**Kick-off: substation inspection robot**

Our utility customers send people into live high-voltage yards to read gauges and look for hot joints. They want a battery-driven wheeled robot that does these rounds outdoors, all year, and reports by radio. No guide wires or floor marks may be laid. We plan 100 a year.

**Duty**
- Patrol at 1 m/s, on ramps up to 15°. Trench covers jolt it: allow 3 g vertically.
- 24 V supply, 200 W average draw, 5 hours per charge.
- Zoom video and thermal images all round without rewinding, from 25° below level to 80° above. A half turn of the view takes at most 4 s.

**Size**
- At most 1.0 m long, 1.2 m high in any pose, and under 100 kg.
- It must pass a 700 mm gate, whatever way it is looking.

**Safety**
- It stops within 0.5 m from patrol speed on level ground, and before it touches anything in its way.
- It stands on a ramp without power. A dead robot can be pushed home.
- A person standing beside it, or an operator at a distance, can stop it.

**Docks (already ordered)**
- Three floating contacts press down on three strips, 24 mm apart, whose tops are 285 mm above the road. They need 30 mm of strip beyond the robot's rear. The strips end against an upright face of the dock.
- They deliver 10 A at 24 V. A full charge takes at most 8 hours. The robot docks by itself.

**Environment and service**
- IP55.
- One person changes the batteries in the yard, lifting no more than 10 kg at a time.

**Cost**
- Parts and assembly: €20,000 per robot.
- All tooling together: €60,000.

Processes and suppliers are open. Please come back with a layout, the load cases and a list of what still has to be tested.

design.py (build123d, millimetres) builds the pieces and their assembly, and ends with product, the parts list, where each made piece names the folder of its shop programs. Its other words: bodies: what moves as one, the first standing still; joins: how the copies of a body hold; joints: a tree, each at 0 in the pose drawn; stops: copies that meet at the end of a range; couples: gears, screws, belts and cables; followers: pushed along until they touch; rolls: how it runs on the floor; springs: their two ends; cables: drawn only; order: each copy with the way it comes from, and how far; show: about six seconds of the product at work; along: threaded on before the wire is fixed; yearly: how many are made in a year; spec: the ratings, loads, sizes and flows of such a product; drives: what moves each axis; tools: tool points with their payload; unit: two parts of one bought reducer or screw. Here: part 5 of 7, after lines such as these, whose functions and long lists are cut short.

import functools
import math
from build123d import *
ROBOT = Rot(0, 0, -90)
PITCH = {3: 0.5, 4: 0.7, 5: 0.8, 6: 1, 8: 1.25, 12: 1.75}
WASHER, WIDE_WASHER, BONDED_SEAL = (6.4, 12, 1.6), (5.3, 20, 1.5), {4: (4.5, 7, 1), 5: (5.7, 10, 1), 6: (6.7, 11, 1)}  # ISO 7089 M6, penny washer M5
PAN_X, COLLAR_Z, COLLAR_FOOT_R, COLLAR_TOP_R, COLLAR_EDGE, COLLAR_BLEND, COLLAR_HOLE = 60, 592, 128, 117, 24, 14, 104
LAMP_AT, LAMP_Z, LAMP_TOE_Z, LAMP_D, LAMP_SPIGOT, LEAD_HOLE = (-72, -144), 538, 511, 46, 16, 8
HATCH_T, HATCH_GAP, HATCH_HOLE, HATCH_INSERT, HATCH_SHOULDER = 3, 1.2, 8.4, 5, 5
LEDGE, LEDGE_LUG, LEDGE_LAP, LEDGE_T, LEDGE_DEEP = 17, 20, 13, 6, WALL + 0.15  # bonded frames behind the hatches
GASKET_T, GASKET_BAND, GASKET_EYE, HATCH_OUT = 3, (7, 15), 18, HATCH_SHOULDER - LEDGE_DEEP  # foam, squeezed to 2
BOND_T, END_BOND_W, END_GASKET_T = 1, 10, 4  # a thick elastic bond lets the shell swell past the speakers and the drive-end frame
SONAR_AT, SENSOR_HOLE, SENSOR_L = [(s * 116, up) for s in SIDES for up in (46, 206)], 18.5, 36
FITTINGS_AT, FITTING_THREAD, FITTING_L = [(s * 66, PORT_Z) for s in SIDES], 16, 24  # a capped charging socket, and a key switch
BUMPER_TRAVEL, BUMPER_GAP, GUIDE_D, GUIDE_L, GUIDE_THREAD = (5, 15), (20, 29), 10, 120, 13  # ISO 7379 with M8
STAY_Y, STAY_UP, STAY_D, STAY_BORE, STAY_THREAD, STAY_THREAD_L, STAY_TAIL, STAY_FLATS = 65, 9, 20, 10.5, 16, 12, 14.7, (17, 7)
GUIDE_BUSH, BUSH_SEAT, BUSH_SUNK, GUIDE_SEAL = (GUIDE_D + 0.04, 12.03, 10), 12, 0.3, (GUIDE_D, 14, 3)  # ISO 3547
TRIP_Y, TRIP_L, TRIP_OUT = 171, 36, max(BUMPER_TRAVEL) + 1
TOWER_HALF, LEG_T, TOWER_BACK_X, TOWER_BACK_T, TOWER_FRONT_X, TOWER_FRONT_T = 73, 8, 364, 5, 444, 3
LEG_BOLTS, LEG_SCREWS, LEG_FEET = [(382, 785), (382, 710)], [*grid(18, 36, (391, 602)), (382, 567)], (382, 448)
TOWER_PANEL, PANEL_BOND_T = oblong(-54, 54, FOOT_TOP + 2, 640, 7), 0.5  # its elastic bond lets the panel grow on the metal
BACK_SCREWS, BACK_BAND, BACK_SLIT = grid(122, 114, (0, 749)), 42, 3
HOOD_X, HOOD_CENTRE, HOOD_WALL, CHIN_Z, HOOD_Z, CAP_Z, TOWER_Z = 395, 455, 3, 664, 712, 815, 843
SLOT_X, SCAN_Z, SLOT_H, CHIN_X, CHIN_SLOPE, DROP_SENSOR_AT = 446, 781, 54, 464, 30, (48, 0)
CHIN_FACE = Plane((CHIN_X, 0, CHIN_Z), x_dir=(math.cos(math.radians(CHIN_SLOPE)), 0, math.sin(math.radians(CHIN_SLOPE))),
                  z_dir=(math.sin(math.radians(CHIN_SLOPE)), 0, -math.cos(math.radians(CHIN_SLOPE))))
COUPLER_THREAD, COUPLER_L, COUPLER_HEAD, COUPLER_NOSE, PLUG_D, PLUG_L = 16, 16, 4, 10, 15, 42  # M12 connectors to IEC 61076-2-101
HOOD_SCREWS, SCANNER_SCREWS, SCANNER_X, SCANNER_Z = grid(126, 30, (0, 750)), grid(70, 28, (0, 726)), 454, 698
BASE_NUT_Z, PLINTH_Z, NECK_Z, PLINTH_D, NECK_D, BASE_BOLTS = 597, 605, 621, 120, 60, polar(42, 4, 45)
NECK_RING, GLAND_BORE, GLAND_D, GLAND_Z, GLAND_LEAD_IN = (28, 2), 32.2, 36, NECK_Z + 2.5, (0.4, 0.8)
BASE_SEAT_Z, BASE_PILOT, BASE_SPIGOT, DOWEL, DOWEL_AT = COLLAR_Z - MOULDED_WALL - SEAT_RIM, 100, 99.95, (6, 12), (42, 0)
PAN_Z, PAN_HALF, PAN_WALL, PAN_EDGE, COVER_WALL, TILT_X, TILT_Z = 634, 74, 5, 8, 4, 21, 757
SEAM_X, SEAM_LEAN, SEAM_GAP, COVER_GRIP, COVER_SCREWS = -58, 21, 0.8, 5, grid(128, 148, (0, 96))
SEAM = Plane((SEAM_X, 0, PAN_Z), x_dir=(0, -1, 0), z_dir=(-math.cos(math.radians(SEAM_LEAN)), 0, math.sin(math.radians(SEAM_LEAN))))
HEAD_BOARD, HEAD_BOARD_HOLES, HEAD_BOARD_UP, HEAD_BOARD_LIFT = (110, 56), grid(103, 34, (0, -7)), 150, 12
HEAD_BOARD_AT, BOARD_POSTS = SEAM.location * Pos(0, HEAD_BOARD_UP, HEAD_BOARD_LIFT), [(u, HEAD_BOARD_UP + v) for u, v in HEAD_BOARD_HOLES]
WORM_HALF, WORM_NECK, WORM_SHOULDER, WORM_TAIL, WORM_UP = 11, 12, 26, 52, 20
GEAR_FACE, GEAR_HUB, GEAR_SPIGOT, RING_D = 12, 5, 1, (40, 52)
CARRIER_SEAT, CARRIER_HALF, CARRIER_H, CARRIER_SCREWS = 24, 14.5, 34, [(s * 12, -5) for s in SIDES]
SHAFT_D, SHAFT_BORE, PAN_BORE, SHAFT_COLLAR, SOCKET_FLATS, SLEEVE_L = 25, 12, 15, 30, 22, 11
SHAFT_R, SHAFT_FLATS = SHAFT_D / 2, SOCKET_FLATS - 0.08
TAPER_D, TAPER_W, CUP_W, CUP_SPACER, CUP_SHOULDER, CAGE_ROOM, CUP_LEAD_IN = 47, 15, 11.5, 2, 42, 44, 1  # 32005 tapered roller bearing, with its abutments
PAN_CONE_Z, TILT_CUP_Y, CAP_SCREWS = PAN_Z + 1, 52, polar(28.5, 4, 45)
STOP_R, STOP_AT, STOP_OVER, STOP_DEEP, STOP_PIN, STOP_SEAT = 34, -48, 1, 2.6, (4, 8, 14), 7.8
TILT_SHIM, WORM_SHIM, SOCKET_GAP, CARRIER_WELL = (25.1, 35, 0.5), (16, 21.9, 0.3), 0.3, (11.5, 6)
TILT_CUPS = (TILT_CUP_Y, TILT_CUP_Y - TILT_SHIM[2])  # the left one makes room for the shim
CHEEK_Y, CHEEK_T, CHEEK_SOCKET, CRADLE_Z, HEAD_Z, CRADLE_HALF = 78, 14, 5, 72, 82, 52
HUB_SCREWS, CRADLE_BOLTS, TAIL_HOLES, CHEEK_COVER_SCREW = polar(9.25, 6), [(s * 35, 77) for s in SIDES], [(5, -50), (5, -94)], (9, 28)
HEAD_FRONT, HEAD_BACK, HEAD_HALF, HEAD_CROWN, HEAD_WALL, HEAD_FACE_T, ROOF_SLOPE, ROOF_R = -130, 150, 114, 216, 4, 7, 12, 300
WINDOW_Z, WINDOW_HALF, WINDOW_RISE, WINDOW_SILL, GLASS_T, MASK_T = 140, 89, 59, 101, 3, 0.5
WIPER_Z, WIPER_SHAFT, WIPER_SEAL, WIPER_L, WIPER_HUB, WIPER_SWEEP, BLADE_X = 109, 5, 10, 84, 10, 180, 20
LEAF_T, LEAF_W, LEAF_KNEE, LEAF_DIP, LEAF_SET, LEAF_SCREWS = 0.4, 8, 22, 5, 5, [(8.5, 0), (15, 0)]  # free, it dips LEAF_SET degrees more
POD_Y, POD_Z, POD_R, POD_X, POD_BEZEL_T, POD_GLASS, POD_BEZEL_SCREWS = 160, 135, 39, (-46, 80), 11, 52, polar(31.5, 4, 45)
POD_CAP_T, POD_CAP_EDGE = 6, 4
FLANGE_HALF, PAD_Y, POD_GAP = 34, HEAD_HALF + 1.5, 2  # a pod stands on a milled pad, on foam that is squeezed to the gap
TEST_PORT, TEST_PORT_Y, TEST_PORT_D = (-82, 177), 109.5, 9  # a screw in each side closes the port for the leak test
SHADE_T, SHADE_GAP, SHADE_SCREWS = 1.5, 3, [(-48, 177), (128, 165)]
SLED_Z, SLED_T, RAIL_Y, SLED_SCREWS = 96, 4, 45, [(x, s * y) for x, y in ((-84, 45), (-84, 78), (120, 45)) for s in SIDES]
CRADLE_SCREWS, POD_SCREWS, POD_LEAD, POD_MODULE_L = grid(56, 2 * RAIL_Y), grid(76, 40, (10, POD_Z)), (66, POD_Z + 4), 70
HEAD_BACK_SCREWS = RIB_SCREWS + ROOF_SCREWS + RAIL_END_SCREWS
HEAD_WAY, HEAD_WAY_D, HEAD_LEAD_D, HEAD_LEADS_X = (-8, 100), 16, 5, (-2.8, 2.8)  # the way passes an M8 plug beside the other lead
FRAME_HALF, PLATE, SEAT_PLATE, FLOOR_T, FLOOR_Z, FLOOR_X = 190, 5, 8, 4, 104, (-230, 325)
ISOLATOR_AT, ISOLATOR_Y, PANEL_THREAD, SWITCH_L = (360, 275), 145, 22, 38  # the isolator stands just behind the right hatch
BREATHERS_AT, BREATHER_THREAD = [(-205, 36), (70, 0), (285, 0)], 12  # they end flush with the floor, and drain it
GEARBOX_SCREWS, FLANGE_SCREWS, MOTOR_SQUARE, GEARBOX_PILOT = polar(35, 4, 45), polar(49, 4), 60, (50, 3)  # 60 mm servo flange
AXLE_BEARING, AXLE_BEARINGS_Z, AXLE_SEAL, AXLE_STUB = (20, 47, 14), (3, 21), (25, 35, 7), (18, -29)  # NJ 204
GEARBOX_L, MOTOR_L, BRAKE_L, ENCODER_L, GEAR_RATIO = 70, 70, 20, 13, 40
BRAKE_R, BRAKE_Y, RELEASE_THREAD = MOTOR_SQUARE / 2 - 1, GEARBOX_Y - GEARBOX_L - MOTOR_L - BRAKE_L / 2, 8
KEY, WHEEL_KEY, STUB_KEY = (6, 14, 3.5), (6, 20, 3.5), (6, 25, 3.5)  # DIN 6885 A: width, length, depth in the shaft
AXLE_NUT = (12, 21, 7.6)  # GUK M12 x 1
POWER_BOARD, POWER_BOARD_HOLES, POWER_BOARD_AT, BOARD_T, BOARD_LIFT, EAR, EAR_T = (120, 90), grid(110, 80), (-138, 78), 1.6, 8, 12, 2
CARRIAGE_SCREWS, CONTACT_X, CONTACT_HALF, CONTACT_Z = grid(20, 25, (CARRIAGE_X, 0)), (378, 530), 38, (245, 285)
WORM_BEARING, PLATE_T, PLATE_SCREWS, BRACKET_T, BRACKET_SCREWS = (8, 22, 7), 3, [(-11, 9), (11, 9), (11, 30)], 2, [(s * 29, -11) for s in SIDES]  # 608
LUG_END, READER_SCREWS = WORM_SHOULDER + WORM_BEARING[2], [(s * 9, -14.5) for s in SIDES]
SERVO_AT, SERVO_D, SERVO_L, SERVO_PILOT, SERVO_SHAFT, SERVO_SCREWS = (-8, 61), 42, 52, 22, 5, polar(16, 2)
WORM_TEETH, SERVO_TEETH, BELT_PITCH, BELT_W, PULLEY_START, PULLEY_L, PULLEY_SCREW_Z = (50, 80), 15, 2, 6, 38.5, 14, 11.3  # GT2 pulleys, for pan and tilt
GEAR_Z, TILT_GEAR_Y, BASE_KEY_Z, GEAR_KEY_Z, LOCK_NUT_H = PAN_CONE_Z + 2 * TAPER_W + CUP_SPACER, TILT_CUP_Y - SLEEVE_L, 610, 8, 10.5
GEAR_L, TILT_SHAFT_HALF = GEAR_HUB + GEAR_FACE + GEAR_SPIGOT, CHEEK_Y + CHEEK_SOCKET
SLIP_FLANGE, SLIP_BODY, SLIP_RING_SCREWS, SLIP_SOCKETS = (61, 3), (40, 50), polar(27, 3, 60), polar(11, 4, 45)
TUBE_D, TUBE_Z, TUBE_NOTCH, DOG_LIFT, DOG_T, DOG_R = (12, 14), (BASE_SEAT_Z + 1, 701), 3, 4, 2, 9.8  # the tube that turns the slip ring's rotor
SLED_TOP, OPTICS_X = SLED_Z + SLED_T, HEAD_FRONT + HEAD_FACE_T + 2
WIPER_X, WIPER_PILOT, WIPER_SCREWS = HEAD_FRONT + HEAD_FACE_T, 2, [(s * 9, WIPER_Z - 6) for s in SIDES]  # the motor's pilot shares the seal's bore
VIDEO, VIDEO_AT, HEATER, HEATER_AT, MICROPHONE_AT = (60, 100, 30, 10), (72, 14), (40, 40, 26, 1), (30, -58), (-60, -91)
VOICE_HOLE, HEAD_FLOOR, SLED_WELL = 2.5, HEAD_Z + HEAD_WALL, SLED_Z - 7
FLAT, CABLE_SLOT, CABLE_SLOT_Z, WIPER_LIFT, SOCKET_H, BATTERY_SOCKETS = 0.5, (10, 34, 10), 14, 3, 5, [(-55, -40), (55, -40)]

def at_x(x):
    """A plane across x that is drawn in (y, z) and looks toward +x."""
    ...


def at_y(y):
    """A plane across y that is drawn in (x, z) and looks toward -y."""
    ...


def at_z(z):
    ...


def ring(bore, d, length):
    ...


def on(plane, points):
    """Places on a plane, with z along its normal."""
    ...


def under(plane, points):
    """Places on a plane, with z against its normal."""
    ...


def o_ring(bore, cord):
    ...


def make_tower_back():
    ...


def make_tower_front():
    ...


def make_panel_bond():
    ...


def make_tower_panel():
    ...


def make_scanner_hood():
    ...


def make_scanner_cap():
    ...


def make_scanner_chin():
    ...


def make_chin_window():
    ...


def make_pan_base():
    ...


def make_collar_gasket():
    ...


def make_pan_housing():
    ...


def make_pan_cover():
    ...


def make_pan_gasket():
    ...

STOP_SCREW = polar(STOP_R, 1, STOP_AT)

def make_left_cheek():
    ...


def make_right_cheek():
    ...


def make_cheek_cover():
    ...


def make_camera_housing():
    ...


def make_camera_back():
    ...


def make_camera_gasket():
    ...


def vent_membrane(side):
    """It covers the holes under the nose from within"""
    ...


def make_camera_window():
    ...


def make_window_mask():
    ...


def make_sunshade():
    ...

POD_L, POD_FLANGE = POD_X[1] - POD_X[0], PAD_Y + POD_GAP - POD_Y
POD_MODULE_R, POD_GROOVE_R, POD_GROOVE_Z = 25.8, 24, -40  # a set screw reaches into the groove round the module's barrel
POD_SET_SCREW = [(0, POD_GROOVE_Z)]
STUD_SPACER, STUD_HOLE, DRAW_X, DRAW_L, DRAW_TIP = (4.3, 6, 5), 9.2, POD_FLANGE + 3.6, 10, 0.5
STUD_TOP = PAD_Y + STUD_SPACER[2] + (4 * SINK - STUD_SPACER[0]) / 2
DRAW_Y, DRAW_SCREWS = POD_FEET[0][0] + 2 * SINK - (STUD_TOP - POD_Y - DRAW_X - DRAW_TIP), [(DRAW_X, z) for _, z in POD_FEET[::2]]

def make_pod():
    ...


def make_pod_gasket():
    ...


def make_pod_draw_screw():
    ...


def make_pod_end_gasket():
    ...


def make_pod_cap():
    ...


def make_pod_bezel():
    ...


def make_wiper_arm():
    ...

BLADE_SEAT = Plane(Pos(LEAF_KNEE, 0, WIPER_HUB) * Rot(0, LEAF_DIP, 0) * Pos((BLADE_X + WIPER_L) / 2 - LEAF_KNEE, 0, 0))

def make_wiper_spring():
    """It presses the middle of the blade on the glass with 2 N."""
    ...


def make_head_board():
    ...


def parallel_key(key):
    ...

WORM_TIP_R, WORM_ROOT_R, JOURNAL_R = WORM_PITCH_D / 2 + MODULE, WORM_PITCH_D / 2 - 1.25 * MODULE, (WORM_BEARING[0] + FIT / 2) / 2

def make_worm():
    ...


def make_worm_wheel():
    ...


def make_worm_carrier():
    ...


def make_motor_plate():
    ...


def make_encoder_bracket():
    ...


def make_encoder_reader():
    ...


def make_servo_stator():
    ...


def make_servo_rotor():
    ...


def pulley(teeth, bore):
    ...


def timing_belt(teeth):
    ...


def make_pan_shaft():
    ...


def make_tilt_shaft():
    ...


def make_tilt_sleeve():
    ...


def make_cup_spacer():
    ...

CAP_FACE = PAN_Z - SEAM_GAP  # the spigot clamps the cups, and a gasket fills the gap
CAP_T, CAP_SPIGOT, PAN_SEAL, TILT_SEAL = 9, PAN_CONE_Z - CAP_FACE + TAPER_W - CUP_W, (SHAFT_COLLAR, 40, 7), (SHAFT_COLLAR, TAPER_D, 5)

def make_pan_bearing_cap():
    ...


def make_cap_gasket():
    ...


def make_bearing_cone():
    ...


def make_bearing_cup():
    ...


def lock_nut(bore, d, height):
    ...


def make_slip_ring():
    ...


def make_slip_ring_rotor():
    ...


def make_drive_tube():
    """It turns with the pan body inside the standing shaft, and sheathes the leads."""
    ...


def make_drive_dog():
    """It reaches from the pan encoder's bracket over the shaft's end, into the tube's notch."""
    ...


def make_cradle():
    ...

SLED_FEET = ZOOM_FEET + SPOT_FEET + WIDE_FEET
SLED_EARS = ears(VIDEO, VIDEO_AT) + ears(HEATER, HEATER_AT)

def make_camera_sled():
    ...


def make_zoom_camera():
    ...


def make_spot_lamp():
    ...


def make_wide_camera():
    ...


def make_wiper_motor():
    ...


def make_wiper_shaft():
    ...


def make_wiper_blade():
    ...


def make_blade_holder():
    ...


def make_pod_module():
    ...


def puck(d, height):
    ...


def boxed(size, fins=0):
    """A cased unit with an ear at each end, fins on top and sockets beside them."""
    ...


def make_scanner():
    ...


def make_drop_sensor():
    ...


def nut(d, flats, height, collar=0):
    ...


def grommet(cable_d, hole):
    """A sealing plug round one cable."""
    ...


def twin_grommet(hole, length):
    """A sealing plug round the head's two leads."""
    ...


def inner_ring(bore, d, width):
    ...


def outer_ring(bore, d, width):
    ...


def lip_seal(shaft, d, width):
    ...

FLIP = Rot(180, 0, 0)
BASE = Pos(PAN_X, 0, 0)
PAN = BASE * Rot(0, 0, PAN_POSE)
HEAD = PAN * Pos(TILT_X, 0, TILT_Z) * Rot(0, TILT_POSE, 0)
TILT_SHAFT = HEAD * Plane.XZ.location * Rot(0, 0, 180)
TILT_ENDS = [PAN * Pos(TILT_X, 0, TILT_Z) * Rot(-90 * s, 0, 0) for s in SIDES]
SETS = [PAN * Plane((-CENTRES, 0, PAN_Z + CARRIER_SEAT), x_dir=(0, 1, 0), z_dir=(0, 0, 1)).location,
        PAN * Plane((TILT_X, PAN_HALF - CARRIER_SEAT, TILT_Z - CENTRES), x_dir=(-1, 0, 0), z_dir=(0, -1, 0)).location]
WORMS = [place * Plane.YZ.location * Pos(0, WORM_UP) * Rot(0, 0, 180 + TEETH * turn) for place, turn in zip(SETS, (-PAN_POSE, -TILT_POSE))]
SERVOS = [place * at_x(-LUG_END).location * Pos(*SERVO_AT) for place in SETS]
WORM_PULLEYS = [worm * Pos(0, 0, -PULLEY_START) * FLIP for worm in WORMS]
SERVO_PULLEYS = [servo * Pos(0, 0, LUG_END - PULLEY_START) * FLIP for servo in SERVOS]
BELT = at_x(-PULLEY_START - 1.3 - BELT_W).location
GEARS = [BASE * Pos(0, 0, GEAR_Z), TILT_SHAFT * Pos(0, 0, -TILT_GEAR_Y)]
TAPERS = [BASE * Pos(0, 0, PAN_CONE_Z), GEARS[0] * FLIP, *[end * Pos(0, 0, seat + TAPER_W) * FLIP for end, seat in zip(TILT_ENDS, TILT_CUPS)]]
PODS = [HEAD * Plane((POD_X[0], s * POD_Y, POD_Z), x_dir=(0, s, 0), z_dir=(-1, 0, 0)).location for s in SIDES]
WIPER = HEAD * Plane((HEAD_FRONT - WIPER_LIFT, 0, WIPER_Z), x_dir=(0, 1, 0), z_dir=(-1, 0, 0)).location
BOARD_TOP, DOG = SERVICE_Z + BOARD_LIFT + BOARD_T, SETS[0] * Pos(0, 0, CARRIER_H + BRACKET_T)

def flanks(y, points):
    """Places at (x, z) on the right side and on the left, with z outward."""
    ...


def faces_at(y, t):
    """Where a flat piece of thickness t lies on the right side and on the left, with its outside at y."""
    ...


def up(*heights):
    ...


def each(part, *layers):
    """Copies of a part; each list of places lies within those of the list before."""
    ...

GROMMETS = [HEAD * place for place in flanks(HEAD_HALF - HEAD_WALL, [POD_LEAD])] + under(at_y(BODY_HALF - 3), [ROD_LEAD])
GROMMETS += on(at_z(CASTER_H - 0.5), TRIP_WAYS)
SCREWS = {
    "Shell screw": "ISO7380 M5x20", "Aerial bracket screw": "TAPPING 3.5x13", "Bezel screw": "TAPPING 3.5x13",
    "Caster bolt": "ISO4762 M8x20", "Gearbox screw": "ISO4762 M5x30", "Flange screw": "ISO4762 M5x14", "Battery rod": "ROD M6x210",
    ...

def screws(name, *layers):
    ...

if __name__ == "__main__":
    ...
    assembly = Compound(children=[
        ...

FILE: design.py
        ROBOT * make_tower_front(),  # Tower front-1
        ROBOT * at_x(TOWER_FRONT_X).location * make_panel_bond(),  # Panel bond-1
        ROBOT * at_x(TOWER_FRONT_X).location * make_tower_panel(),  # Tower panel-1
        *screws("Leg screw", flanks(TOWER_HALF + LEG_T, LEG_SCREWS)),  # Leg screw
        ROBOT * at_x(TOWER_BACK_X).location * make_tower_back(),  # Tower back-1
        *screws("Tower back screw", under(at_x(TOWER_BACK_X), BACK_SCREWS)),  # Tower back screw
        ROBOT * Pos(SCANNER_X, 0, 0) * make_scanner(),  # Laser scanner-1
        *screws("Scanner screw", under(at_x(HOOD_X - 6), SCANNER_SCREWS)),  # Scanner screw
        ROBOT * make_scanner_hood(),  # Scanner hood-1
        ROBOT * make_scanner_cap(),  # Scanner cap-1
        ROBOT * make_scanner_chin(),  # Scanner chin-1
        *screws("Hood screw", under(at_x(HOOD_X - 4), HOOD_SCREWS)),  # Hood screw
        ROBOT * CHIN_FACE.offset(-2).location * make_chin_window(),  # Chin window-1
        *each(make_drop_sensor(), on(CHIN_FACE, [DROP_SENSOR_AT])),  # Drop sensor

        ROBOT * BASE * Pos(0, 0, BASE_SEAT_Z) * make_slip_ring(),  # Slip ring-1
        ROBOT * PAN * Pos(0, 0, BASE_SEAT_Z) * make_slip_ring_rotor(),  # Slip ring rotor-1
        *screws("Slip ring screw", [BASE], under(at_z(BASE_SEAT_Z - SLIP_FLANGE[1]), SLIP_RING_SCREWS)),  # Slip ring screw
        ROBOT * PAN * make_drive_tube(),  # Drive tube-1
        ROBOT * DOG * make_drive_dog(),  # Drive dog-1
        *screws("Dog screw", [DOG], on(at_z(DOG_T), READER_SCREWS)),  # Dog screw
        ROBOT * BASE * Pos(*DOWEL_AT, BASE_SEAT_Z - SEAT_PLATE) * puck(*DOWEL),  # Base dowel-1
        ROBOT * Pos(PAN_X, 0, COLLAR_Z) * make_collar_gasket(),  # Collar gasket-1
        ROBOT * BASE * make_pan_base(),  # Pan base-1
        *screws("Base bolt", [BASE], under(at_z(BASE_SEAT_Z - SEAT_PLATE), BASE_BOLTS)),  # Base bolt
        *each(nut(8, 13, 6.8, 2.4), [BASE], on(at_z(PLINTH_Z), BASE_BOLTS)),  # Base nut
        ROBOT * BASE * make_pan_shaft(),  # Pan shaft-1
        ROBOT * BASE * Pos(0, 0, NECK_Z + NECK_RING[1] / 2) * o_ring(*NECK_RING),  # Neck ring-1
        *each(lock_nut(SHAFT_D, 38, LOCK_NUT_H), [BASE * Pos(0, 0, BASE_NUT_Z) * FLIP, GEARS[0] * Pos(0, 0, GEAR_L)]),  # Lock nut
        ROBOT * BASE * Pos(SHAFT_R, 0, BASE_KEY_Z) * parallel_key(KEY),  # Base key-1
        ROBOT * PAN * make_pan_housing(),  # Pan housing-1
        *each(make_bearing_cone(), TAPERS),  # Bearing cone
        *each(make_bearing_cup(), TAPERS),  # Bearing cup
        ROBOT * PAN * Pos(0, 0, PAN_CONE_Z + TAPER_W) * make_cup_spacer(),  # Cup spacer-1
        ROBOT * PAN * Pos(0, 0, CAP_FACE) * make_pan_bearing_cap(),  # Pan bearing cap-1
        ROBOT * PAN * Pos(0, 0, CAP_FACE) * make_cap_gasket(),  # Cap gasket-1
        ROBOT * PAN * Pos(0, 0, CAP_FACE - CAP_T + PAN_SEAL[2]) * FLIP * lip_seal(*PAN_SEAL),  # Pan seal-1
        *screws("Cap screw", [PAN], under(at_z(CAP_FACE - CAP_T), CAP_SCREWS)),  # Cap screw
        ROBOT * PAN * SEAM.location * make_pan_gasket(),  # Pan gasket-1
        ROBOT * PAN * make_pan_cover(),  # Pan cover-1
        *screws("Pan cover screw", [PAN], on(SEAM.offset(COVER_GRIP), COVER_SCREWS)),  # Pan cover screw
        ROBOT * PAN * HEAD_BOARD_AT * make_head_board(),  # Head board-1
        *each(ring(3.2, 6, HEAD_BOARD_LIFT), [PAN], on(SEAM, BOARD_POSTS)),  # Head board spacer
        *screws("Head board screw", [PAN * HEAD_BOARD_AT], on(at_z(BOARD_T), HEAD_BOARD_HOLES)),  # Head board screw

        *each(make_worm_wheel(), GEARS),  # Worm wheel
        *each(parallel_key(KEY), GEARS, [Pos(SHAFT_R, 0, GEAR_KEY_Z)]),  # Gear key
        *each(ring(*RING_D, 4), GEARS, up(GEAR_L - GEAR_SPIGOT)),  # Encoder ring
        *each(make_worm_carrier(), SETS),  # Worm carrier
        *each(ring(*BONDED_SEAL[5]), SETS, under(at_z(CARRIER_WELL[1] - CARRIER_SEAT), CARRIER_SCREWS)),  # Carrier washer
        *screws("Carrier screw", SETS, under(at_z(CARRIER_WELL[1] - CARRIER_SEAT), CARRIER_SCREWS), up(BONDED_SEAL[5][2])),  # Carrier screw
        *each(make_worm(), WORMS),  # Worm
        *each(inner_ring(*WORM_BEARING), WORMS, up(WORM_SHOULDER, -LUG_END)),  # Worm bearing inner
        *each(outer_ring(*WORM_BEARING), WORMS, up(WORM_SHOULDER, -LUG_END)),  # Worm bearing outer
        *each(ring(*WORM_SHIM), WORMS, up(LUG_END)),  # Worm shim
        *each(make_motor_plate(), SETS, [at_x(-LUG_END - PLATE_T).location]),  # Motor plate
        *screws("Motor plate screw", SETS, under(at_x(-LUG_END - PLATE_T), PLATE_SCREWS)),  # Motor plate screw
        *each(make_servo_stator(), SERVOS),  # Servo stator
        *each(make_servo_rotor(), SERVOS),  # Servo rotor
        *screws("Servo screw", SERVOS, under(at_z(-PLATE_T), SERVO_SCREWS)),  # Servo screw
        ROBOT * WORM_PULLEYS[0] * pulley(WORM_TEETH[0], WORM_BEARING[0]),  # Worm pulley-1
        ROBOT * WORM_PULLEYS[1] * pulley(WORM_TEETH[1], WORM_BEARING[0]),  # Tilt pulley-1
        *screws("Worm set screw", WORM_PULLEYS, on(at_x(JOURNAL_R - FLAT + 4), [(0, PULLEY_SCREW_Z)])),  # Worm set screw
        *each(pulley(SERVO_TEETH, SERVO_SHAFT), SERVO_PULLEYS),  # Servo pulley
        *screws("Servo set screw", SERVO_PULLEYS, on(at_x(SERVO_SHAFT / 2 - FLAT + 4), [(0, PULLEY_SCREW_Z)])),  # Servo set screw
        ROBOT * SETS[0] * BELT * timing_belt(WORM_TEETH[0]),  # Belt-1
        ROBOT * SETS[1] * BELT * timing_belt(WORM_TEETH[1]),  # Tilt belt-1
        *each(make_encoder_bracket(), SETS, up(CARRIER_H)),  # Encoder bracket
        *screws("Bracket screw", SETS, on(at_z(CARRIER_H + BRACKET_T), BRACKET_SCREWS)),  # Bracket screw
        *each(make_encoder_reader(), SETS, up(CARRIER_H)),  # Encoder reader
        *screws("Reader screw", SETS[1:], on(at_z(CARRIER_H + BRACKET_T), READER_SCREWS)),  # Reader screw

        ROBOT * TILT_SHAFT * make_tilt_shaft(),  # Tilt shaft-1
        *each(make_tilt_sleeve(), [TILT_ENDS[0] * Pos(0, 0, TILT_GEAR_Y), *[end * Pos(0, 0, CHEEK_Y) * FLIP for end in TILT_ENDS]]),  # Tilt sleeve
        ROBOT * TILT_ENDS[1] * Pos(0, 0, TILT_CUPS[1] + TAPER_W) * ring(*TILT_SHIM),  # Tilt shim-1
        ROBOT * TILT_SHAFT * Pos(0, 0, -TILT_SHAFT_HALF) * twin_grommet(SHAFT_BORE, 6),  # Shaft grommet-1
        *each(lip_seal(*TILT_SEAL), TILT_ENDS, up(PAN_HALF - 0.5 - TILT_SEAL[2])),  # Tilt seal
        ROBOT * HEAD * at_y(CHEEK_Y + CHEEK_T).location * make_right_cheek(),  # Right cheek-1
        ROBOT * HEAD * at_y(-CHEEK_Y).location * make_left_cheek(),  # Left cheek-1
        *screws("Hub screw", [HEAD], flanks(CHEEK_Y + CHEEK_T, HUB_SCREWS)),  # Hub screw
        *each(ring(*STOP_PIN), [HEAD], under(at_y(-CHEEK_Y - STOP_SEAT), STOP_SCREW)),  # Stop pin
        *screws("Stop screw", [HEAD], on(at_y(-CHEEK_Y - CHEEK_T), STOP_SCREW)),  # Stop screw
        ROBOT * HEAD * make_cradle(),  # Cradle-1
        *screws("Cheek bolt", [HEAD], flanks(CHEEK_Y + CHEEK_T, CRADLE_BOLTS)),  # Cheek bolt
        ROBOT * HEAD * at_y(CHEEK_Y + CHEEK_T).location * make_cheek_cover(),  # Cheek cover-1
        *screws("Cheek cover screw", [HEAD], under(at_y(CHEEK_Y + CHEEK_T + 12), [CHEEK_COVER_SCREW])),  # Cheek cover screw
        ROBOT * HEAD * make_camera_housing(),  # Camera housing-1
        *each(ring(*BONDED_SEAL[4]), [HEAD], flanks(TEST_PORT_Y, [TEST_PORT])),  # Test washer
        *screws("Test screw", [HEAD], flanks(TEST_PORT_Y + BONDED_SEAL[4][2], [TEST_PORT])),  # Test screw
        *screws("Cradle screw", [HEAD], under(at_z(CRADLE_Z), CRADLE_SCREWS)),  # Cradle screw
        ROBOT * HEAD * at_x(HEAD_FRONT + GLASS_T).location * make_window_mask(),  # Window mask-1
        ROBOT * HEAD * at_x(HEAD_FRONT).location * make_camera_window(),  # Camera window-1
        ROBOT * HEAD * Pos(0, 0, SLED_Z) * make_camera_sled(),  # Camera sled-1
        *each(ring(*BONDED_SEAL[4]), [HEAD], under(at_z(SLED_WELL), SLED_SCREWS)),  # Sled washer
        *screws("Sled screw", [HEAD], under(at_z(SLED_WELL), SLED_SCREWS), up(BONDED_SEAL[4][2])),  # Sled screw
        ROBOT * HEAD * make_zoom_camera(),  # Zoom camera-1
        ROBOT * HEAD * make_spot_lamp(),  # Spot lamp-1
        ROBOT * HEAD * make_wide_camera(),  # Wide camera-1
        ROBOT * HEAD * make_wiper_motor(),  # Wiper motor-1
        *screws("Wiper motor screw", [HEAD], under(at_x(HEAD_FRONT), WIPER_SCREWS)),  # Wiper motor screw
        *screws("Module screw", [HEAD], on(at_z(SLED_TOP + EAR_T), SLED_FEET)),  # Module screw

        ROBOT * HEAD * Pos(*VIDEO_AT, SLED_TOP) * boxed(VIDEO, 10),  # Video server-1
        ROBOT * HEAD * Pos(*HEATER_AT, SLED_TOP) * boxed(HEATER, 5),  # Demister-1
        *screws("Sled unit screw", [HEAD], on(at_z(SLED_TOP + EAR_T), SLED_EARS)),  # Sled unit screw
        ROBOT * HEAD * Pos(*MICROPHONE_AT, HEAD_FLOOR) * puck(10, 6),  # Microphone-1
        ROBOT * HEAD * Pos(*HEAD_WAY, HEAD_Z + 0.5) * twin_grommet(HEAD_WAY_D, 12),  # Head grommet-1
        *each(grommet(3, LEAD_HOLE), GROMMETS),  # Cable grommet
        ROBOT * HEAD * vent_membrane(1),  # Right vent membrane-1
        ROBOT * HEAD * vent_membrane(-1),  # Left vent membrane-1
        ROBOT * HEAD * at_x(HEAD_BACK).location * make_camera_gasket(),  # Camera gasket-1
        ROBOT * HEAD * make_camera_back(),  # Camera back-1
        *screws("Camera back screw", [HEAD], on(at_x(HEAD_BACK + COVER_GRIP), HEAD_BACK_SCREWS)),  # Camera back screw
        *each(make_pod(), PODS),  # Pod
        *each(make_pod_gasket(), [HEAD], faces_at(PAD_Y + GASKET_T, GASKET_T)),  # Pod gasket
        *each(make_pod_end_gasket(), PODS, up(0, -POD_L - 1)),  # Pod end gasket
        *screws("Pod set screw", PODS, under(at_x(-POD_GROOVE_R - 16), POD_SET_SCREW)),  # Pod set screw
        *each(make_pod_cap(), PODS, up(-POD_L - SEAM_GAP), [FLIP]),  # Pod cap
        *screws("Pod cap screw", PODS, under(at_z(-POD_L - SEAM_GAP - POD_CAP_T), POD_BEZEL_SCREWS)),  # Pod cap screw
        *each(ring(*STUD_SPACER), [HEAD], flanks(PAD_Y, POD_SCREWS)),  # Pod spacer
        *screws("Pod screw", [HEAD], flanks(STUD_TOP, POD_SCREWS)),  # Pod screw
        *each(make_pod_draw_screw(), PODS, flanks(DRAW_Y, DRAW_SCREWS)),  # Pod draw screw
        ROBOT * PODS[0] * make_pod_module(),  # Flood lamp-1
        ROBOT * PODS[1] * make_pod_module(),  # Thermal imager-1
        ROBOT * PODS[0] * Pos(0, 0, SEAM_GAP + POD_BEZEL_T - 6) * puck(POD_GLASS, 2),  # Lamp window-1
        ROBOT * PODS[1] * Pos(0, 0, SEAM_GAP + POD_BEZEL_T - 6) * puck(POD_GLASS, 2),  # Thermal window-1
        *each(make_pod_bezel(), PODS, up(SEAM_GAP)),  # Pod bezel
        *screws("Pod bezel screw", PODS, on(at_z(SEAM_GAP + POD_BEZEL_T - 4), POD_BEZEL_SCREWS)),  # Pod bezel screw
        ROBOT * HEAD * make_sunshade(),  # Sunshade-1
        *each(ring(4.3, 9, SHADE_GAP), [HEAD], flanks(HEAD_HALF, SHADE_SCREWS)),  # Shade spacer
        *screws("Shade screw", [HEAD], flanks(HEAD_HALF + SHADE_GAP + SHADE_T, SHADE_SCREWS)),  # Shade screw
        ROBOT * WIPER * make_wiper_shaft(),  # Wiper shaft-1
        ROBOT * WIPER * Pos(0, 0, -WIPER_LIFT - 4) * lip_seal(WIPER_SHAFT, WIPER_SEAL, 4),  # Wiper seal-1
        ROBOT * WIPER * make_wiper_arm(),  # Wiper arm-1
        ROBOT * WIPER * make_wiper_blade(),  # Wiper blade-1
        ROBOT * WIPER * make_blade_holder(),  # Blade holder-1
        ROBOT * WIPER * make_wiper_spring(),  # Wiper spring-1
        *screws("Wiper screw", [WIPER], [*on(at_z(WIPER_HUB), LEAF_SCREWS), BLADE_SEAT.location], up(LEAF_T)),  # Wiper screw
        *screws("Wiper set screw", [WIPER], under(at_x(FLAT - WIPER_SHAFT / 2 - 4), [(0, 5)])),  # Wiper set screw
    ])


# ---------------------------------------------------------------- the product


def n(name, *numbers):
    """Copies by their numbers; the first if none is given."""
    return [f"{name}-{k}" for k in numbers or (1,)]


def lot(name, count, k=0):
    """The k-th lot of so many copies."""
    return n(name, *range(k * count + 1, (k + 1) * count + 1))


def kth(k, *names):
    return [f"{name}-{k + 1}" for name in names]


def ones(*names):
    return kth(0, *names)


def pairs(*names):
    return kth(0, *names) + kth(1, *names)


def point(place, *xyz):
    return [round(v, 3) for v in (ROBOT * place * Pos(*xyz or (0, 0, 0))).position]


def way(place, *xyz):
    return [round(v, 6) for v in (ROBOT * place * Pos(*xyz)).position - (ROBOT * place).position]


def made(material, finish, *names, **more):
    return {name: {"folder": name.lower().replace(" ", "_"), "material": material, "finish": finish, **more} for name in names}


def bought(name, material, finish, grams, *threads, **more):
    return {"bought": name, "material": material, "finish": finish, "grams": grams, **({"threads": list(threads)} if threads else {}), **more}


def thread(d, pitch, start, end, male=False):
    start, end = ([0, 0, v] if isinstance(v, (int, float)) else list(v) for v in (start, end))
    return {"male": male, "d": d, "pitch": pitch, "from": start, "to": end}


def tapped(places, d, depth):
    return [thread(d, PITCH[d], place.position, (place * Pos(0, 0, -depth)).position) for place in places]


def put(copies, direction=(0, 0, 1), travel=40, place=Pos()):
    return {"put": copies, "from": way(place, *direction), "travel": travel}


def put_by(copies, place, *moves):
    return {"put": copies, "path": [way(place, *move) for move in moves]}


def group(name, first, *steps):
    return {"group": name, "steps": [{"put": first}, *steps]}


def hinge(name, carrier, place, axis=(0, 0, 1), **more):
    return {"name": name, "type": "hinge", "on": carrier, "moves": name, "at": point(place), "axis": way(place, *axis), **more}


X, Y, Z, NX, NY, NZ = (1, 0, 0), (0, 1, 0), (0, 0, 1), (-1, 0, 0), (0, -1, 0), (0, 0, -1)
HANDS, ENDS, AXES, OUT, IN = ("right", "left"), ("Tail", "Nose"), ("pan", "tilt"), (Y, NY), (NY, Y)
SHEET, BILLET, EXTRUSION, CASTING, STAINLESS = "aluminium 5052-H32", "aluminium 6061-T6", "aluminium 6063-T6", "aluminium A356", "stainless steel 303"
WHITE, SILVER, DARK = "#ecebe4 paint", "#a9adb5 paint", "dark grey paint"
GEARMOTOR = "servo gearmotor, brushless 24 V 200 W 3000 rpm 0.64 N m, planetary gearbox 40:1 with hollow output, spring brake 0.5 N m with hand release, encoder"
CASTER, SERVO = "swivel castor 150 x 38, sealed bearings, 120 kg", "brushless servo motor 42 mm, 24 V 26 W 2000 rpm 0.125 N m, with encoder"
TAPER, ROLLER, GUIDE = "tapered roller bearing 32005", "cylindrical roller bearing NJ 204 E, greased", "profile rail MGN15 with carriage"
PUSH_ROD = "electric linear actuator 24 V 12 W, stroke 100, 150 N, with built-in end switches and potentiometer"
WIPER_DRIVE, WIPER_BLADE = "wiper gear motor 12 V 3 W 0.4 N m, suppressed, with encoder", "wiper blade 64 long, rubber in a holder tapped M3"
SLIP_RING = "flanged slip ring 40 mm with sockets, 2 x 10 A, 4 x 5 A, RS-485 and Ethernet"
TRIP_SWITCH = "plunger limit switch M12x1, IP67, two normally closed contacts, open positively after 1.5 of its 16 mm"
WORM_DRIVES = [("Worm pulley-1", "Belt-1"), ("Tilt pulley-1", "Tilt belt-1")]

PIECES = {
    **made(SHEET, DARK, "Floor pan", "Side plate", "Battery fence", "Caster deck", "Tail plate", "Isolator bracket",
           "Pedestal web", "Pedestal top", "Tower web", "Slide shelf", "Tower seat", "Tower brace", "Electronics tray"),
    **made(SHEET, "aluminium", "Battery bar", "Service plate", "Motor plate", "Encoder bracket", "Camera sled"),
    **made(SHEET, WHITE, "Tower leg", "Tower front", "Tower back", "Sunshade", "Side hatch", "End hatch"),
    **made(SHEET, "#1c1e2a paint", "Window mask"),
    **made(BILLET, "aluminium", "Push rod seat", "Scanner bracket", "Worm carrier", "Wiper arm"),
    **made(BILLET, SILVER, "Hub cap", "Bumper bar", "Tail hoop", "Nose hoop"),
    **made(BILLET, WHITE, "Tower foot", "Pan base", "Right cheek", "Left cheek", "Cradle", "Pod bezel", "Pod cap"),
    **made(EXTRUSION, WHITE, "Pod"),
    **made(BILLET, "black anodised aluminium", "Bearing housing", "Pan bearing cap", "Tail stay", "Nose stay"),
    **made(CASTING, SILVER, "Wheel"),
    **made(CASTING, WHITE, "Pan housing", "Pan cover", "Camera housing"),
    **made(STAINLESS, "stainless steel", "Seal sleeve", "Pan shaft", "Tilt shaft", "Tilt sleeve", "Cup spacer"),
    **made("stainless steel 431", "stainless steel", "Axle"),  # quenched and tempered
    **made("alloy steel 42CrMo4", "steel", "Worm"),
    **made("stainless steel 304", "stainless steel", "Drive tube"),
    **made("stainless spring steel 301", "stainless steel", "Wiper spring", flexible=True),
    **made("stainless spring steel 301", "stainless steel", "Bumper spring", "Nose spring"),
    **made("copper", "nickel", "Charging pole"),
    **made("acetal (POM)", "#3a3c40 plastic", "Contact carrier", "Contact lid"),
    **made("PA12", "white plastic", "Drive dog"),
    **made("acrylic", "#22242c plastic", "Chin window"),
    **made("PA6", WHITE, "Shell"),
    **made("PA6", "white plastic", "Right hatch frame", "Left hatch frame"),
    **made("ASA", "white plastic", "End hatch frame"),
    **made("PA12", WHITE, "Grip cup", "Port bezel", "Lamp plinth", "Aerial bracket", "Tower panel",
           "Scanner hood", "Scanner cap", "Scanner chin", "Cheek cover", "Camera back", "Sensor seat"),
    **made("foam", "black foam", "Side hatch gasket", "End hatch gasket", "Tower gasket", "Collar gasket", "Camera gasket", "Pod gasket"),
    **made("rubber EPDM", "black rubber", "Pan gasket", "Cap gasket", "Pod end gasket", "Port seal", "Port collar", "Battery pad"),
    **made("FR4", "green plastic", "Power board", "Head board"),
    **{name: {"bought": size, "material": "stainless steel", "finish": "stainless steel"} for name, size in SCREWS.items()},
    "Wiper motor screw": {"bought": SCREWS["Wiper motor screw"], "material": "stainless steel", "finish": WHITE},  # set in sealant and painted over
    **{name: {"bought": size} for size, names in {
        "BEARING 608": ("Worm bearing inner", "Worm bearing outer"), "ISO7040 M8": ("Caster nut", "Base nut"),
        "ISO7040 M6": ("Battery nut",), "INSERT M8x12": ("Aerial insert",), "INSERT M4x6": ("Hatch insert",),
        "ISO7089 M6": ("Leg washer",), "ISO4035 M6": ("Jam nut",), "ISO10511 M3": ("Pole nut",),
        "ISO2338 6x12": ("Base dowel",), "ORING 28x2": ("Neck ring",), "ORING 72x2": ("Cap ring",), "ORING 85x2": ("Flange ring",)}.items() for name in names},
    **{name: bought("parallel key DIN 6885 A 6x6x14", "steel", "steel", 4) for name in ("Base key", "Gear key")},
    "Axle washer": bought("washer DIN 440 R, 13.5 x 44 x 4", "steel", "zinc steel", 43),
    "Shell washer": bought("penny washer 5.3 x 20 x 1.5", "stainless steel", "stainless steel", 3.5),
    "Shell spacer": bought("spacer tube 14 x 5.3 x 9", "aluminium", "aluminium", 3),
    "Pod spacer": bought("spacer tube 6 x 4.3 x 5", "stainless steel", "stainless steel", 0.5),
    "Pod draw screw": bought("set screw with cone point ISO 4027 M4x10, with nylon patch", "stainless steel", "stainless steel", 0.7, thread(4, PITCH[4], DRAW_L, 0, True)),
    **{f"{end} guide screw": bought(f"shoulder screw ISO 7379 10 x {GUIDE_L}, M8", "stainless steel", "stainless steel", 89, thread(8, PITCH[8], 0, -GUIDE_THREAD, True))
       for end in ENDS},
    "Stay nut": bought("thin nut M16x1", "stainless steel", "stainless steel", 4, thread(STAY_THREAD, 1, 0, 4)),
    "Guide bush": bought("wrapped plain bush ISO 3547 10 x 12 x 10, bronze lined with PTFE", "phosphor bronze", "bronze", 3),
    "Stay seal": bought("sealing ring DIN 7603 A 16 x 20 x 1.5", "aluminium", "aluminium", 0.4),
    "Switch seal": bought("bonded thread-sealing washer M12", "stainless steel", "stainless steel", 1.3),
    "Pole washer": bought("conical spring washer DIN 6796 M3", "stainless steel", "stainless steel", 0.1),
    "Bumper switch": bought(TRIP_SWITCH, "stainless steel", "steel", 20, thread(12, 1, TRIP_OUT, TRIP_OUT + TRIP_L, True)),
    "Bumper plunger": bought(TRIP_SWITCH, "stainless steel", "steel", 2.5),
    "Switch nut": bought("panel nut M12x1", "stainless steel", "steel", 3, thread(12, 1, 0, 3)),
    "Ring lug": bought("crimp ring lug M3 for 2.5 mm2", "copper", "copper", 1),
    "Worm wheel": bought("throated worm wheel CuSn12, module 1.25, 60 teeth, for a single right-hand worm of 17, bore 25 with keyway", "phosphor bronze", "bronze", 450),
    "Hatch screw": bought("low-head shoulder screw M4, shoulder 5 x 5, head 12, with nylon patch", "stainless steel", "stainless steel", 2.6,
                          thread(4, PITCH[4], -HATCH_SHOULDER, -HATCH_SHOULDER - LEDGE_T, True)),
    **{name: bought("bonded sealing washer M5", "stainless steel", "stainless steel", 0.3) for name in ("Carrier washer", "Gearbox washer")},
    **{name: bought("bonded sealing washer M6", "stainless steel", "stainless steel", 0.4) for name in ("Floor washer", "Tower washer")},
    **{name: bought("bonded sealing washer M4", "stainless steel", "stainless steel", 0.1) for name in ("Sled washer", "Test washer")},
    "Tilt shim": bought("shim ring DIN 988 25 x 35, about 0.5, chosen for the preload", "steel", "steel", 2),
    "Worm shim": bought("shim ring DIN 988 16 x 22, about 0.3, chosen for no end play", "steel", "steel", 0.4),
    "Stop pin": bought("round spacer 8 x 14, tapped M4", "stainless steel", "stainless steel", 4, thread(4, PITCH[4], 0, STOP_PIN[2])),
    "Skirt seal": bought("self-adhesive hollow sealing profile 10 wide, vulcanised to a ring", "rubber EPDM", "black rubber", 170),
    **{name: bought(f"elastic polyurethane adhesive with {t} mm spacer grains, laid on primer", "rubber", "white rubber", grams)
       for name, t, grams in (("End frame bond", BOND_T, 16), ("Speaker bond", BOND_T, 2.6), ("Panel bond", PANEL_BOND_T, 7.5))},
    "Breather": bought("draining membrane breather M12x1 with O-ring, IP66", "PA6", "black plastic", 3, thread(BREATHER_THREAD, 1, 0, -FLOOR_T, True)),
    "Tray grommet": bought("open grommet for a 34 mm hole", "rubber EPDM", "black rubber", 3),
    "Head grommet": bought("split cable grommet for a 16 mm hole and two 5 mm cables", "rubber EPDM", "black rubber", 2.8),
    "Shaft grommet": bought("split cable grommet for a 12 mm hole and two 5 mm cables", "rubber EPDM", "black rubber", 0.7),
    **{f"{hand} vent membrane": bought("waterproof vent membrane 37 x 10 on a self-adhesive polyester backing", "PET", "black plastic", 0.1)
       for hand in ("Right", "Left")},
    "Wheel key": bought("parallel key DIN 6885 A 6x6x20", "steel", "steel", 5),
    "Gearbox key": bought("parallel key DIN 6885 A 6x6x25", "steel", "steel", 7),
    "Guide seal": bought("rod wiper seal {}x{}x{}".format(*GUIDE_SEAL), "rubber FKM", "black rubber", 0.4),
    **{name: bought("shaft lip seal {}x{}x{}".format(*size), "rubber FKM", "black rubber", grams)
       for name, size, grams in (("Axle seal", AXLE_SEAL, 5), ("Pan seal", PAN_SEAL, 6), ("Tilt seal", TILT_SEAL, 7), ("Wiper seal", (WIPER_SHAFT, WIPER_SEAL, 4), 0.5))},
    "Wheel gearbox": bought(GEARMOTOR, "steel", "steel", 680, *tapped(on(Plane.XY, GEARBOX_SCREWS), 5, 12)),
    "Wheel gearbox output": bought(GEARMOTOR, "steel", "steel", 560),
    "Wheel motor stator": bought(GEARMOTOR, "steel", "black paint", 850),
    "Wheel motor rotor": bought(GEARMOTOR, "steel", "steel", 330),
    "Wheel brake": bought(GEARMOTOR, "steel", "blackened steel", 350, *tapped(flanks(BRAKE_R, [(0, BRAKE_L / 2)]), 5, RELEASE_THREAD + 1)),
    "Release lever": bought("latching hand release lever M5 of the spring brake", "steel", "red paint", 35, thread(5, PITCH[5], 0, -RELEASE_THREAD, True)),
    "Wheel encoder": bought(GEARMOTOR, "PA6", "black plastic", 50),
    "Tyre": bought("foam-filled tyre 300 x 56, block tread", "rubber", "#26272c rubber", 1700),
    "Tyre valve": bought("angled snap-in tyre valve with cap", "rubber EPDM", "black rubber", 6),
    "Caster plate": bought(CASTER, "steel", "zinc steel", 520),
    "Caster fork": bought(CASTER, "steel", "black paint", 700),
    "Caster hub": bought(CASTER, "PA6", "#4a4c52 plastic", 280),
    "Caster tyre": bought(CASTER, "rubber", "#26272c rubber", 340),
    "Battery": bought("stacking LiFePO4 battery 24 V 25 Ah, flame-retardant, with fuse, protection, balancing, thermistor, on/off input and a 50 W heater that warms cold cells before they are charged", "ABS V0", "#27415f plastic", 7500),
    "Socket cap": bought("sealing cap for the battery's stacking socket", "rubber EPDM", "black rubber", 5),
    "Wheel driver": bought("servo driver 24 V 15 A, 30 A peak, CAN, with two-channel safe torque off and a low-side brake output", "aluminium", "black paint", 320),
    "Contactor": bought("DC contactor 24 V 60 A, two poles, with mirror contact and coil suppressor", "PBT-GF30 V0", "grey plastic", 300),
    "Inertial unit": bought("inertial measuring unit 5 V 0.5 W", "aluminium", "#d06a1e paint", 60),
    "Computer": bought("fanless industrial computer 12 V 25 W with CAN, audio, and digital and analogue I/O", "aluminium", "aluminium", 1400),
    "Wireless bridge": bought("wireless bridge 5.8 GHz, 8 W over Ethernet, two aerial ports", "aluminium", "grey paint", 450),
    "Ethernet hub": bought("industrial Ethernet hub 24 V 3 W, feeding its ports", "steel", "#27415f paint", 300),
    "Fuse box": bought("fuse and relay box 32 V: fuses of 30, 15, 10, 7.5 and 7.5 A, charge relay 30 A, two blocking diodes", "PBT-GF30 V0", "black plastic", 240),
    "Safety relay": bought("two-channel safety relay 24 V 2 W with six outputs, contactor feedback, watchdog input and 433 MHz remote-stop receiver",
                           "PA6", "yellow plastic", 180),
    "Board spacer": bought("spacer tube 6 x 3.2 x 8", "aluminium", "aluminium", 0.5),
    "Head board spacer": bought("spacer tube 6 x 3.2 x 12", "aluminium", "aluminium", 0.7),
    "Shade spacer": bought("spacer tube 9 x 4.3 x 3", "aluminium", "aluminium", 0.4),
    "Isolator switch": bought("battery isolator switch, two poles, 50 A, IP67 with panel gasket",
                              "PA6", "red plastic", 110, thread(PANEL_THREAD, 1.5, 0, -SWITCH_L, True)),
    "Stop button": bought("emergency stop button, latching, two normally closed contacts, IP66 with panel gasket, sealed behind round a moulded-in lead",
                          "PA6", "red plastic", 45, thread(PANEL_THREAD, 1.5, 0, -SWITCH_L, True)),
    "Panel nut": bought("panel nut M22x1.5", "PA6", "black plastic", 2, thread(PANEL_THREAD, 1.5, 0, 5)),
    "Charge socket": bought("panel socket M16x1, two poles, 13 A, IP67 with panel gasket and cap", "PA6", "white plastic", 12, thread(FITTING_THREAD, 1, 0, -FITTING_L, True)),
    "Key switch": bought("key switch M16x1, 24 V 1 A, IP65 with panel gasket", "stainless steel", "steel", 25, thread(FITTING_THREAD, 1, 0, -FITTING_L, True)),
    "Fitting nut": bought("thin nut M16x1", "stainless steel", "stainless steel", 4, thread(FITTING_THREAD, 1, 0, 4)),
    "Tower coupler": bought("M12 bulkhead coupler, M16x1.5 with O-ring, IP67", "brass", "nickel", 28, thread(COUPLER_THREAD, 1.5, 0, -COUPLER_L, True),
                            thread(12, 1, COUPLER_HEAD, COUPLER_HEAD + COUPLER_NOSE, True), thread(12, 1, -COUPLER_L, -COUPLER_L - COUPLER_NOSE, True)),
    "Tower plug": bought("M12 plug, moulded on its lead, IP67", "PA6", "black plastic", 12, thread(12, 1, 1 - COUPLER_NOSE, 0)),
    "Slide rail": bought(GUIDE, "stainless steel", "steel", 160),
    "Slide carriage": bought(GUIDE, "stainless steel", "steel", 60, *tapped(on(at_z(16), CARRIAGE_SCREWS), 3, 5)),
    "Dock switch": bought("plunger limit switch M8x1", "stainless steel", "#3a3c40 paint", 6, thread(8, 1, 0, -20, True)),
    "Home switch": bought("plunger limit switch, flanged, 4 mm travel", "PA6", "black plastic", 14),
    "Push rod case": bought(PUSH_ROD, "aluminium", "black paint", 110),
    "Push rod": bought(PUSH_ROD, "stainless steel", "steel", 40),
    "Ultrasonic sensor": bought("ultrasonic range sensor M18x1, 24 V 0.3 W, 2 m, 60 degree beam, IP67, with a stop output",
                                "PBT-GF30", "white plastic", 22, thread(18, 1, 0, -SENSOR_L, True)),
    "Kerb sensor": bought("infrared range sensor M18x1, 24 V 0.5 W, IP67, with a stop output", "PBT-GF30", "black plastic", 20, thread(18, 1, 0, -SENSOR_L, True)),
    "Sensor nut": bought("panel nut M18x1", "PA6", "black plastic", 1, thread(18, 1, 0, 4)),
    "Speaker": bought("waterproof loudspeaker 116 mm, 8 ohm 5 W", "ASA", "grey plastic", 260),
    "Dome lamp": bought("LED dome lamp 24 V 1 W", "PC", "#b9bdb4 plastic", 35),
    "Rod aerial": bought("rod aerial 433 MHz, M8 stud", "ASA", "black plastic", 20, thread(8, PITCH[8], 0, -12, True)),
    "Aerial socket": bought("bulkhead aerial socket M12x1 with O-ring, IP67", "stainless steel", "steel", 40, thread(12, 1, 0, -16, True), thread(8, 1, 22, 12)),
    "Aerial nut": bought("panel nut M12x1", "stainless steel", "steel", 3, thread(12, 1, 0, 3)),
    "Whip aerial": bought("collinear whip aerial 5.8 GHz", "stainless steel", "black paint", 25, thread(8, 1, 22, 14, True)),
    "Laser scanner": bought("2D laser scanner 24 V 10 W, 190 degrees, 25 Hz, IP67", "aluminium",
                            "#14161f paint", 1100, *tapped(under(at_x(HOOD_X - SCANNER_X), SCANNER_SCREWS), 5, 8)),
    "Drop sensor": bought("infrared range sensor 5 V 0.3 W", "PC", "black plastic", 5),
    "Slip ring": bought(SLIP_RING, "aluminium", "black anodised aluminium", 130),
    "Slip ring rotor": bought(SLIP_RING, "PC", "black plastic", 25),
    "Lock nut": bought("self-locking ring nut GUK M25x1.5, nylon insert", "steel", "zinc steel", 36, thread(SHAFT_D, 1.5, 0, LOCK_NUT_H)),
    "Axle nut": bought("self-locking ring nut GUK M12x1, nylon insert", "steel", "zinc steel", 9, thread(AXLE_NUT[0], 1, 0, AXLE_NUT[2])),
    "Bearing cone": bought(TAPER, "steel", "steel", 75),
    "Bearing cup": bought(TAPER, "steel", "steel", 40),
    "Axle bearing inner": bought(ROLLER, "steel", "steel", 40),
    "Axle bearing outer": bought(ROLLER, "steel", "steel", 75),
    "Encoder ring": bought("magnetic ring 52 x 40 x 4 of an absolute encoder", "steel", "blackened steel", 22),
    "Encoder reader": bought("absolute encoder read head, 17 bits, 3.3 V", "aluminium", "#27415f paint", 5, *tapped(on(Plane.XY, READER_SCREWS), 3, 6)),
    "Servo stator": bought(SERVO, "steel", "black paint", 250, *tapped(under(Plane.XY, SERVO_SCREWS), 3, 6.5)),
    "Servo rotor": bought(SERVO, "steel", "steel", 110),
    **{name: bought(f"timing pulley GT2, {teeth} teeth, bore {bore}", "aluminium", "aluminium", grams,
                    thread(3, PITCH[3], (bore / 2 + 4, 0, PULLEY_SCREW_Z), (bore / 2, 0, PULLEY_SCREW_Z)))
       for name, teeth, bore, grams in (("Worm pulley", WORM_TEETH[0], WORM_BEARING[0], 18), ("Tilt pulley", WORM_TEETH[1], WORM_BEARING[0], 46),
                                        ("Servo pulley", SERVO_TEETH, SERVO_SHAFT, 4))},
    "Tilt belt": bought("timing belt GT2, 190 long, 6 wide", "rubber CR", "black rubber", 2),
    "Belt": bought("timing belt GT2, 152 long, 6 wide", "rubber CR", "black rubber", 2),
    "Camera window": bought("coated toughened glass 3 mm, cut to shape", "glass", "clear", 105),
    "Lamp window": bought("glass window 52 x 2", "glass", "clear", 11),
    "Thermal window": bought("germanium window 52 x 2, hard carbon coated", "glass", "#4b4640 paint", 23),
    "Zoom camera": bought("zoom camera block 1080p 30x, 12 V 5 W", "aluminium", "#1c1e2a paint", 380),
    "Spot lamp": bought("LED spot lamp 12 V 6 W", "aluminium", "#55586a paint", 160),
    "Wide camera": bought("wide-angle camera with daylight sensor, 12 V 1 W", "aluminium", "#55586a paint", 80),
    "Flood lamp": bought("LED flood lamp 12 V 3 W", "aluminium", "aluminium", 170),
    "Thermal imager": bought("thermal imager 640 x 480, 25 mm lens, 12 V 3 W", "aluminium", "black paint", 240),
    "Video server": bought("video server 24 V 6 W with 12 V outputs for cameras and lamps, and a separately fed wiper output", "aluminium", "aluminium", 170),
    "Demister": bought("PTC demister fan 24 V 10 W with thermostat and thermal fuse", "aluminium", "black paint", 60),
    "Cable grommet": bought("cable grommet for an 8 mm hole and a 3 mm cable", "rubber EPDM", "black rubber", 0.3),
    "Microphone": bought("waterproof electret microphone capsule", "aluminium", "black paint", 1),
    "Wiper motor": bought(WIPER_DRIVE, "steel", "zinc steel", 90, *tapped(under(at_x(WIPER_X), WIPER_SCREWS), 3, 8)),
    "Wiper shaft": bought(WIPER_DRIVE, "stainless steel", "steel", 6),
    "Wiper blade": bought(WIPER_BLADE, "rubber EPDM", "black rubber", 1),
    "Blade holder": bought(WIPER_BLADE, "stainless steel", "stainless steel", 8, *tapped([BLADE_SEAT.location], 3, 4.8)),
}

BODIES = {
    "frame": [],
    **{f"{hand} wheel": kth(k, "Axle", "Seal sleeve", "Gearbox key", "Wheel key", "Wheel gearbox output", "Wheel", "Tyre", "Tyre valve",
                            "Axle washer", "Axle nut", "Hub cap", "Cap ring") + lot("Axle bearing inner", 2, k) for k, hand in enumerate(HANDS)},
    **{f"{hand} rotor": kth(k, "Wheel motor rotor") for k, hand in enumerate(HANDS)},
    **{f"{hand} caster swivel": kth(k, "Caster fork") for k, hand in enumerate(HANDS)},
    **{f"{hand} caster wheel": kth(k, "Caster hub", "Caster tyre") for k, hand in enumerate(HANDS)},
    **{f"{end.lower()} bumper": kth(k, "Bumper bar") + ones(f"{end} hoop") + pairs(f"{end} guide screw") for k, end in enumerate(ENDS)},
    **{f"bumper switch {k + 1}": kth(k, "Bumper plunger") for k in range(4)},
    "charging slide": ones("Slide carriage", "Contact carrier", "Contact lid", "Push rod", "Eye screw") + lot("Carriage screw", 4) + lot("Lid screw", 4)
    + lot("Charging pole", 3) + lot("Ring lug", 3) + lot("Pole washer", 3) + lot("Pole nut", 3) + lot("Pole screw", 6) + lot("Dock switch", 2),
    "pan": ones("Pan housing", "Cup spacer", "Pan bearing cap", "Pan seal", "Pan gasket", "Cap gasket", "Pan cover", "Head board")
    + ones("Belt", "Tilt belt", "Slip ring rotor", "Drive tube", "Drive dog") + pairs("Dog screw", "Reader screw")
    + pairs("Worm carrier", "Worm shim", "Motor plate", "Servo stator", "Encoder bracket", "Encoder reader", "Tilt seal") + lot("Motor plate screw", 6)
    + [copy for name in ("Bearing cup", "Cap screw", "Pan cover screw", "Head board spacer", "Head board screw", "Carrier screw", "Carrier washer",
                         "Worm bearing outer", "Servo screw", "Bracket screw") for copy in lot(name, 4)],
    **{f"{axis} worm": kth(k, "Worm", "Worm set screw") + [WORM_DRIVES[k][0]] + lot("Worm bearing inner", 2, k) for k, axis in enumerate(AXES)},
    **{f"{axis} rotor": kth(k, "Servo rotor", "Servo pulley", "Servo set screw") for k, axis in enumerate(AXES)},
    "tilt": ones("Tilt shaft", "Right cheek", "Left cheek", "Stop screw", "Cradle", "Cheek cover", "Cheek cover screw",
                 "Camera housing", "Window mask", "Camera window", "Camera sled", "Zoom camera", "Spot lamp", "Wide camera",
                 "Wiper motor", "Video server", "Demister", "Microphone", "Camera gasket", "Camera back", "Flood lamp",
                 "Thermal imager", "Lamp window", "Thermal window", "Sunshade", "Wiper seal",
                 "Stop pin", "Tilt shim", "Head grommet", "Shaft grommet", "Right vent membrane", "Left vent membrane")
    + kth(1, "Worm wheel", "Gear key", "Encoder ring") + n("Bearing cone", 3, 4) + pairs("Pod", "Pod bezel", "Pod cap", "Pod gasket", "Pod set screw", "Cable grommet")
    + pairs("Wiper motor screw", "Test washer", "Test screw")
    + [copy for name, count in (("Tilt sleeve", 3), ("Pod end gasket", 4), ("Sled washer", 6), ("Hub screw", 12), ("Cheek bolt", 4), ("Cradle screw", 4),
                                ("Sled screw", 6), ("Module screw", 6), ("Sled unit screw", 4), ("Camera back screw", 8), ("Pod spacer", 8), ("Pod draw screw", 8),
                                ("Pod screw", 8), ("Pod bezel screw", 8), ("Pod cap screw", 8), ("Shade spacer", 4), ("Shade screw", 4)) for copy in lot(name, count)],
    "wiper": ones("Wiper shaft", "Wiper arm", "Wiper spring", "Blade holder", "Wiper blade", "Wiper set screw") + lot("Wiper screw", 3),
}


def joined(how, first, second):
    return [[a, b, how] for a in first for b in second]


HATCH_FRAMES, STAY_COPIES = ones("Right hatch frame", "Left hatch frame"), pairs("Tail stay") + pairs("Nose stay")
SPRING_COPIES = pairs("Bumper spring") + pairs("Nose spring")
JOINS = [
    # TIG welds
    *joined("weld", pairs("Side plate"), ones("Floor pan", "Caster deck", "Tail plate", "Electronics tray") + pairs("Pedestal web")),
    *joined("weld", ones("Floor pan"), ones("Battery fence", "Caster deck", "Electronics tray")),
    *joined("weld", pairs("Pedestal web"), ones("Pedestal top")), ["Tower brace-1", "Pedestal web-2", "weld"],
    *joined("weld", pairs("Tower web"), ones("Caster deck", "Slide shelf", "Tower seat", "Tower brace")),
    *joined("weld", ones("Tail plate", "Isolator bracket"), ones("Caster deck")), ["Tail hoop-1", "Bumper bar-1", "weld"], ["Nose hoop-1", "Bumper bar-2", "weld"],
    # bonds: primer and elastic polyurethane outside, epoxy on encoder rings and spacers, rubber cement on tyres and port seal;
    # skirt seal, pod gaskets, membranes and battery pads are self-adhesive
    # the port collar is only bedded against the shell in sealant, which is cut when the shell is lifted
    *joined("glue", ones("Shell"), pairs("Speaker bond") + HATCH_FRAMES + ones("Lamp plinth", "Port bezel", "Port collar")),
    *joined("glue", ones("End frame bond"), ones("Shell", "End hatch frame")),
    *joined("glue", ones("Scanner hood"), ones("Scanner cap", "Scanner chin")),
    *joined("glue", ones("Chin window"), ones("Scanner chin", "Drop sensor")),
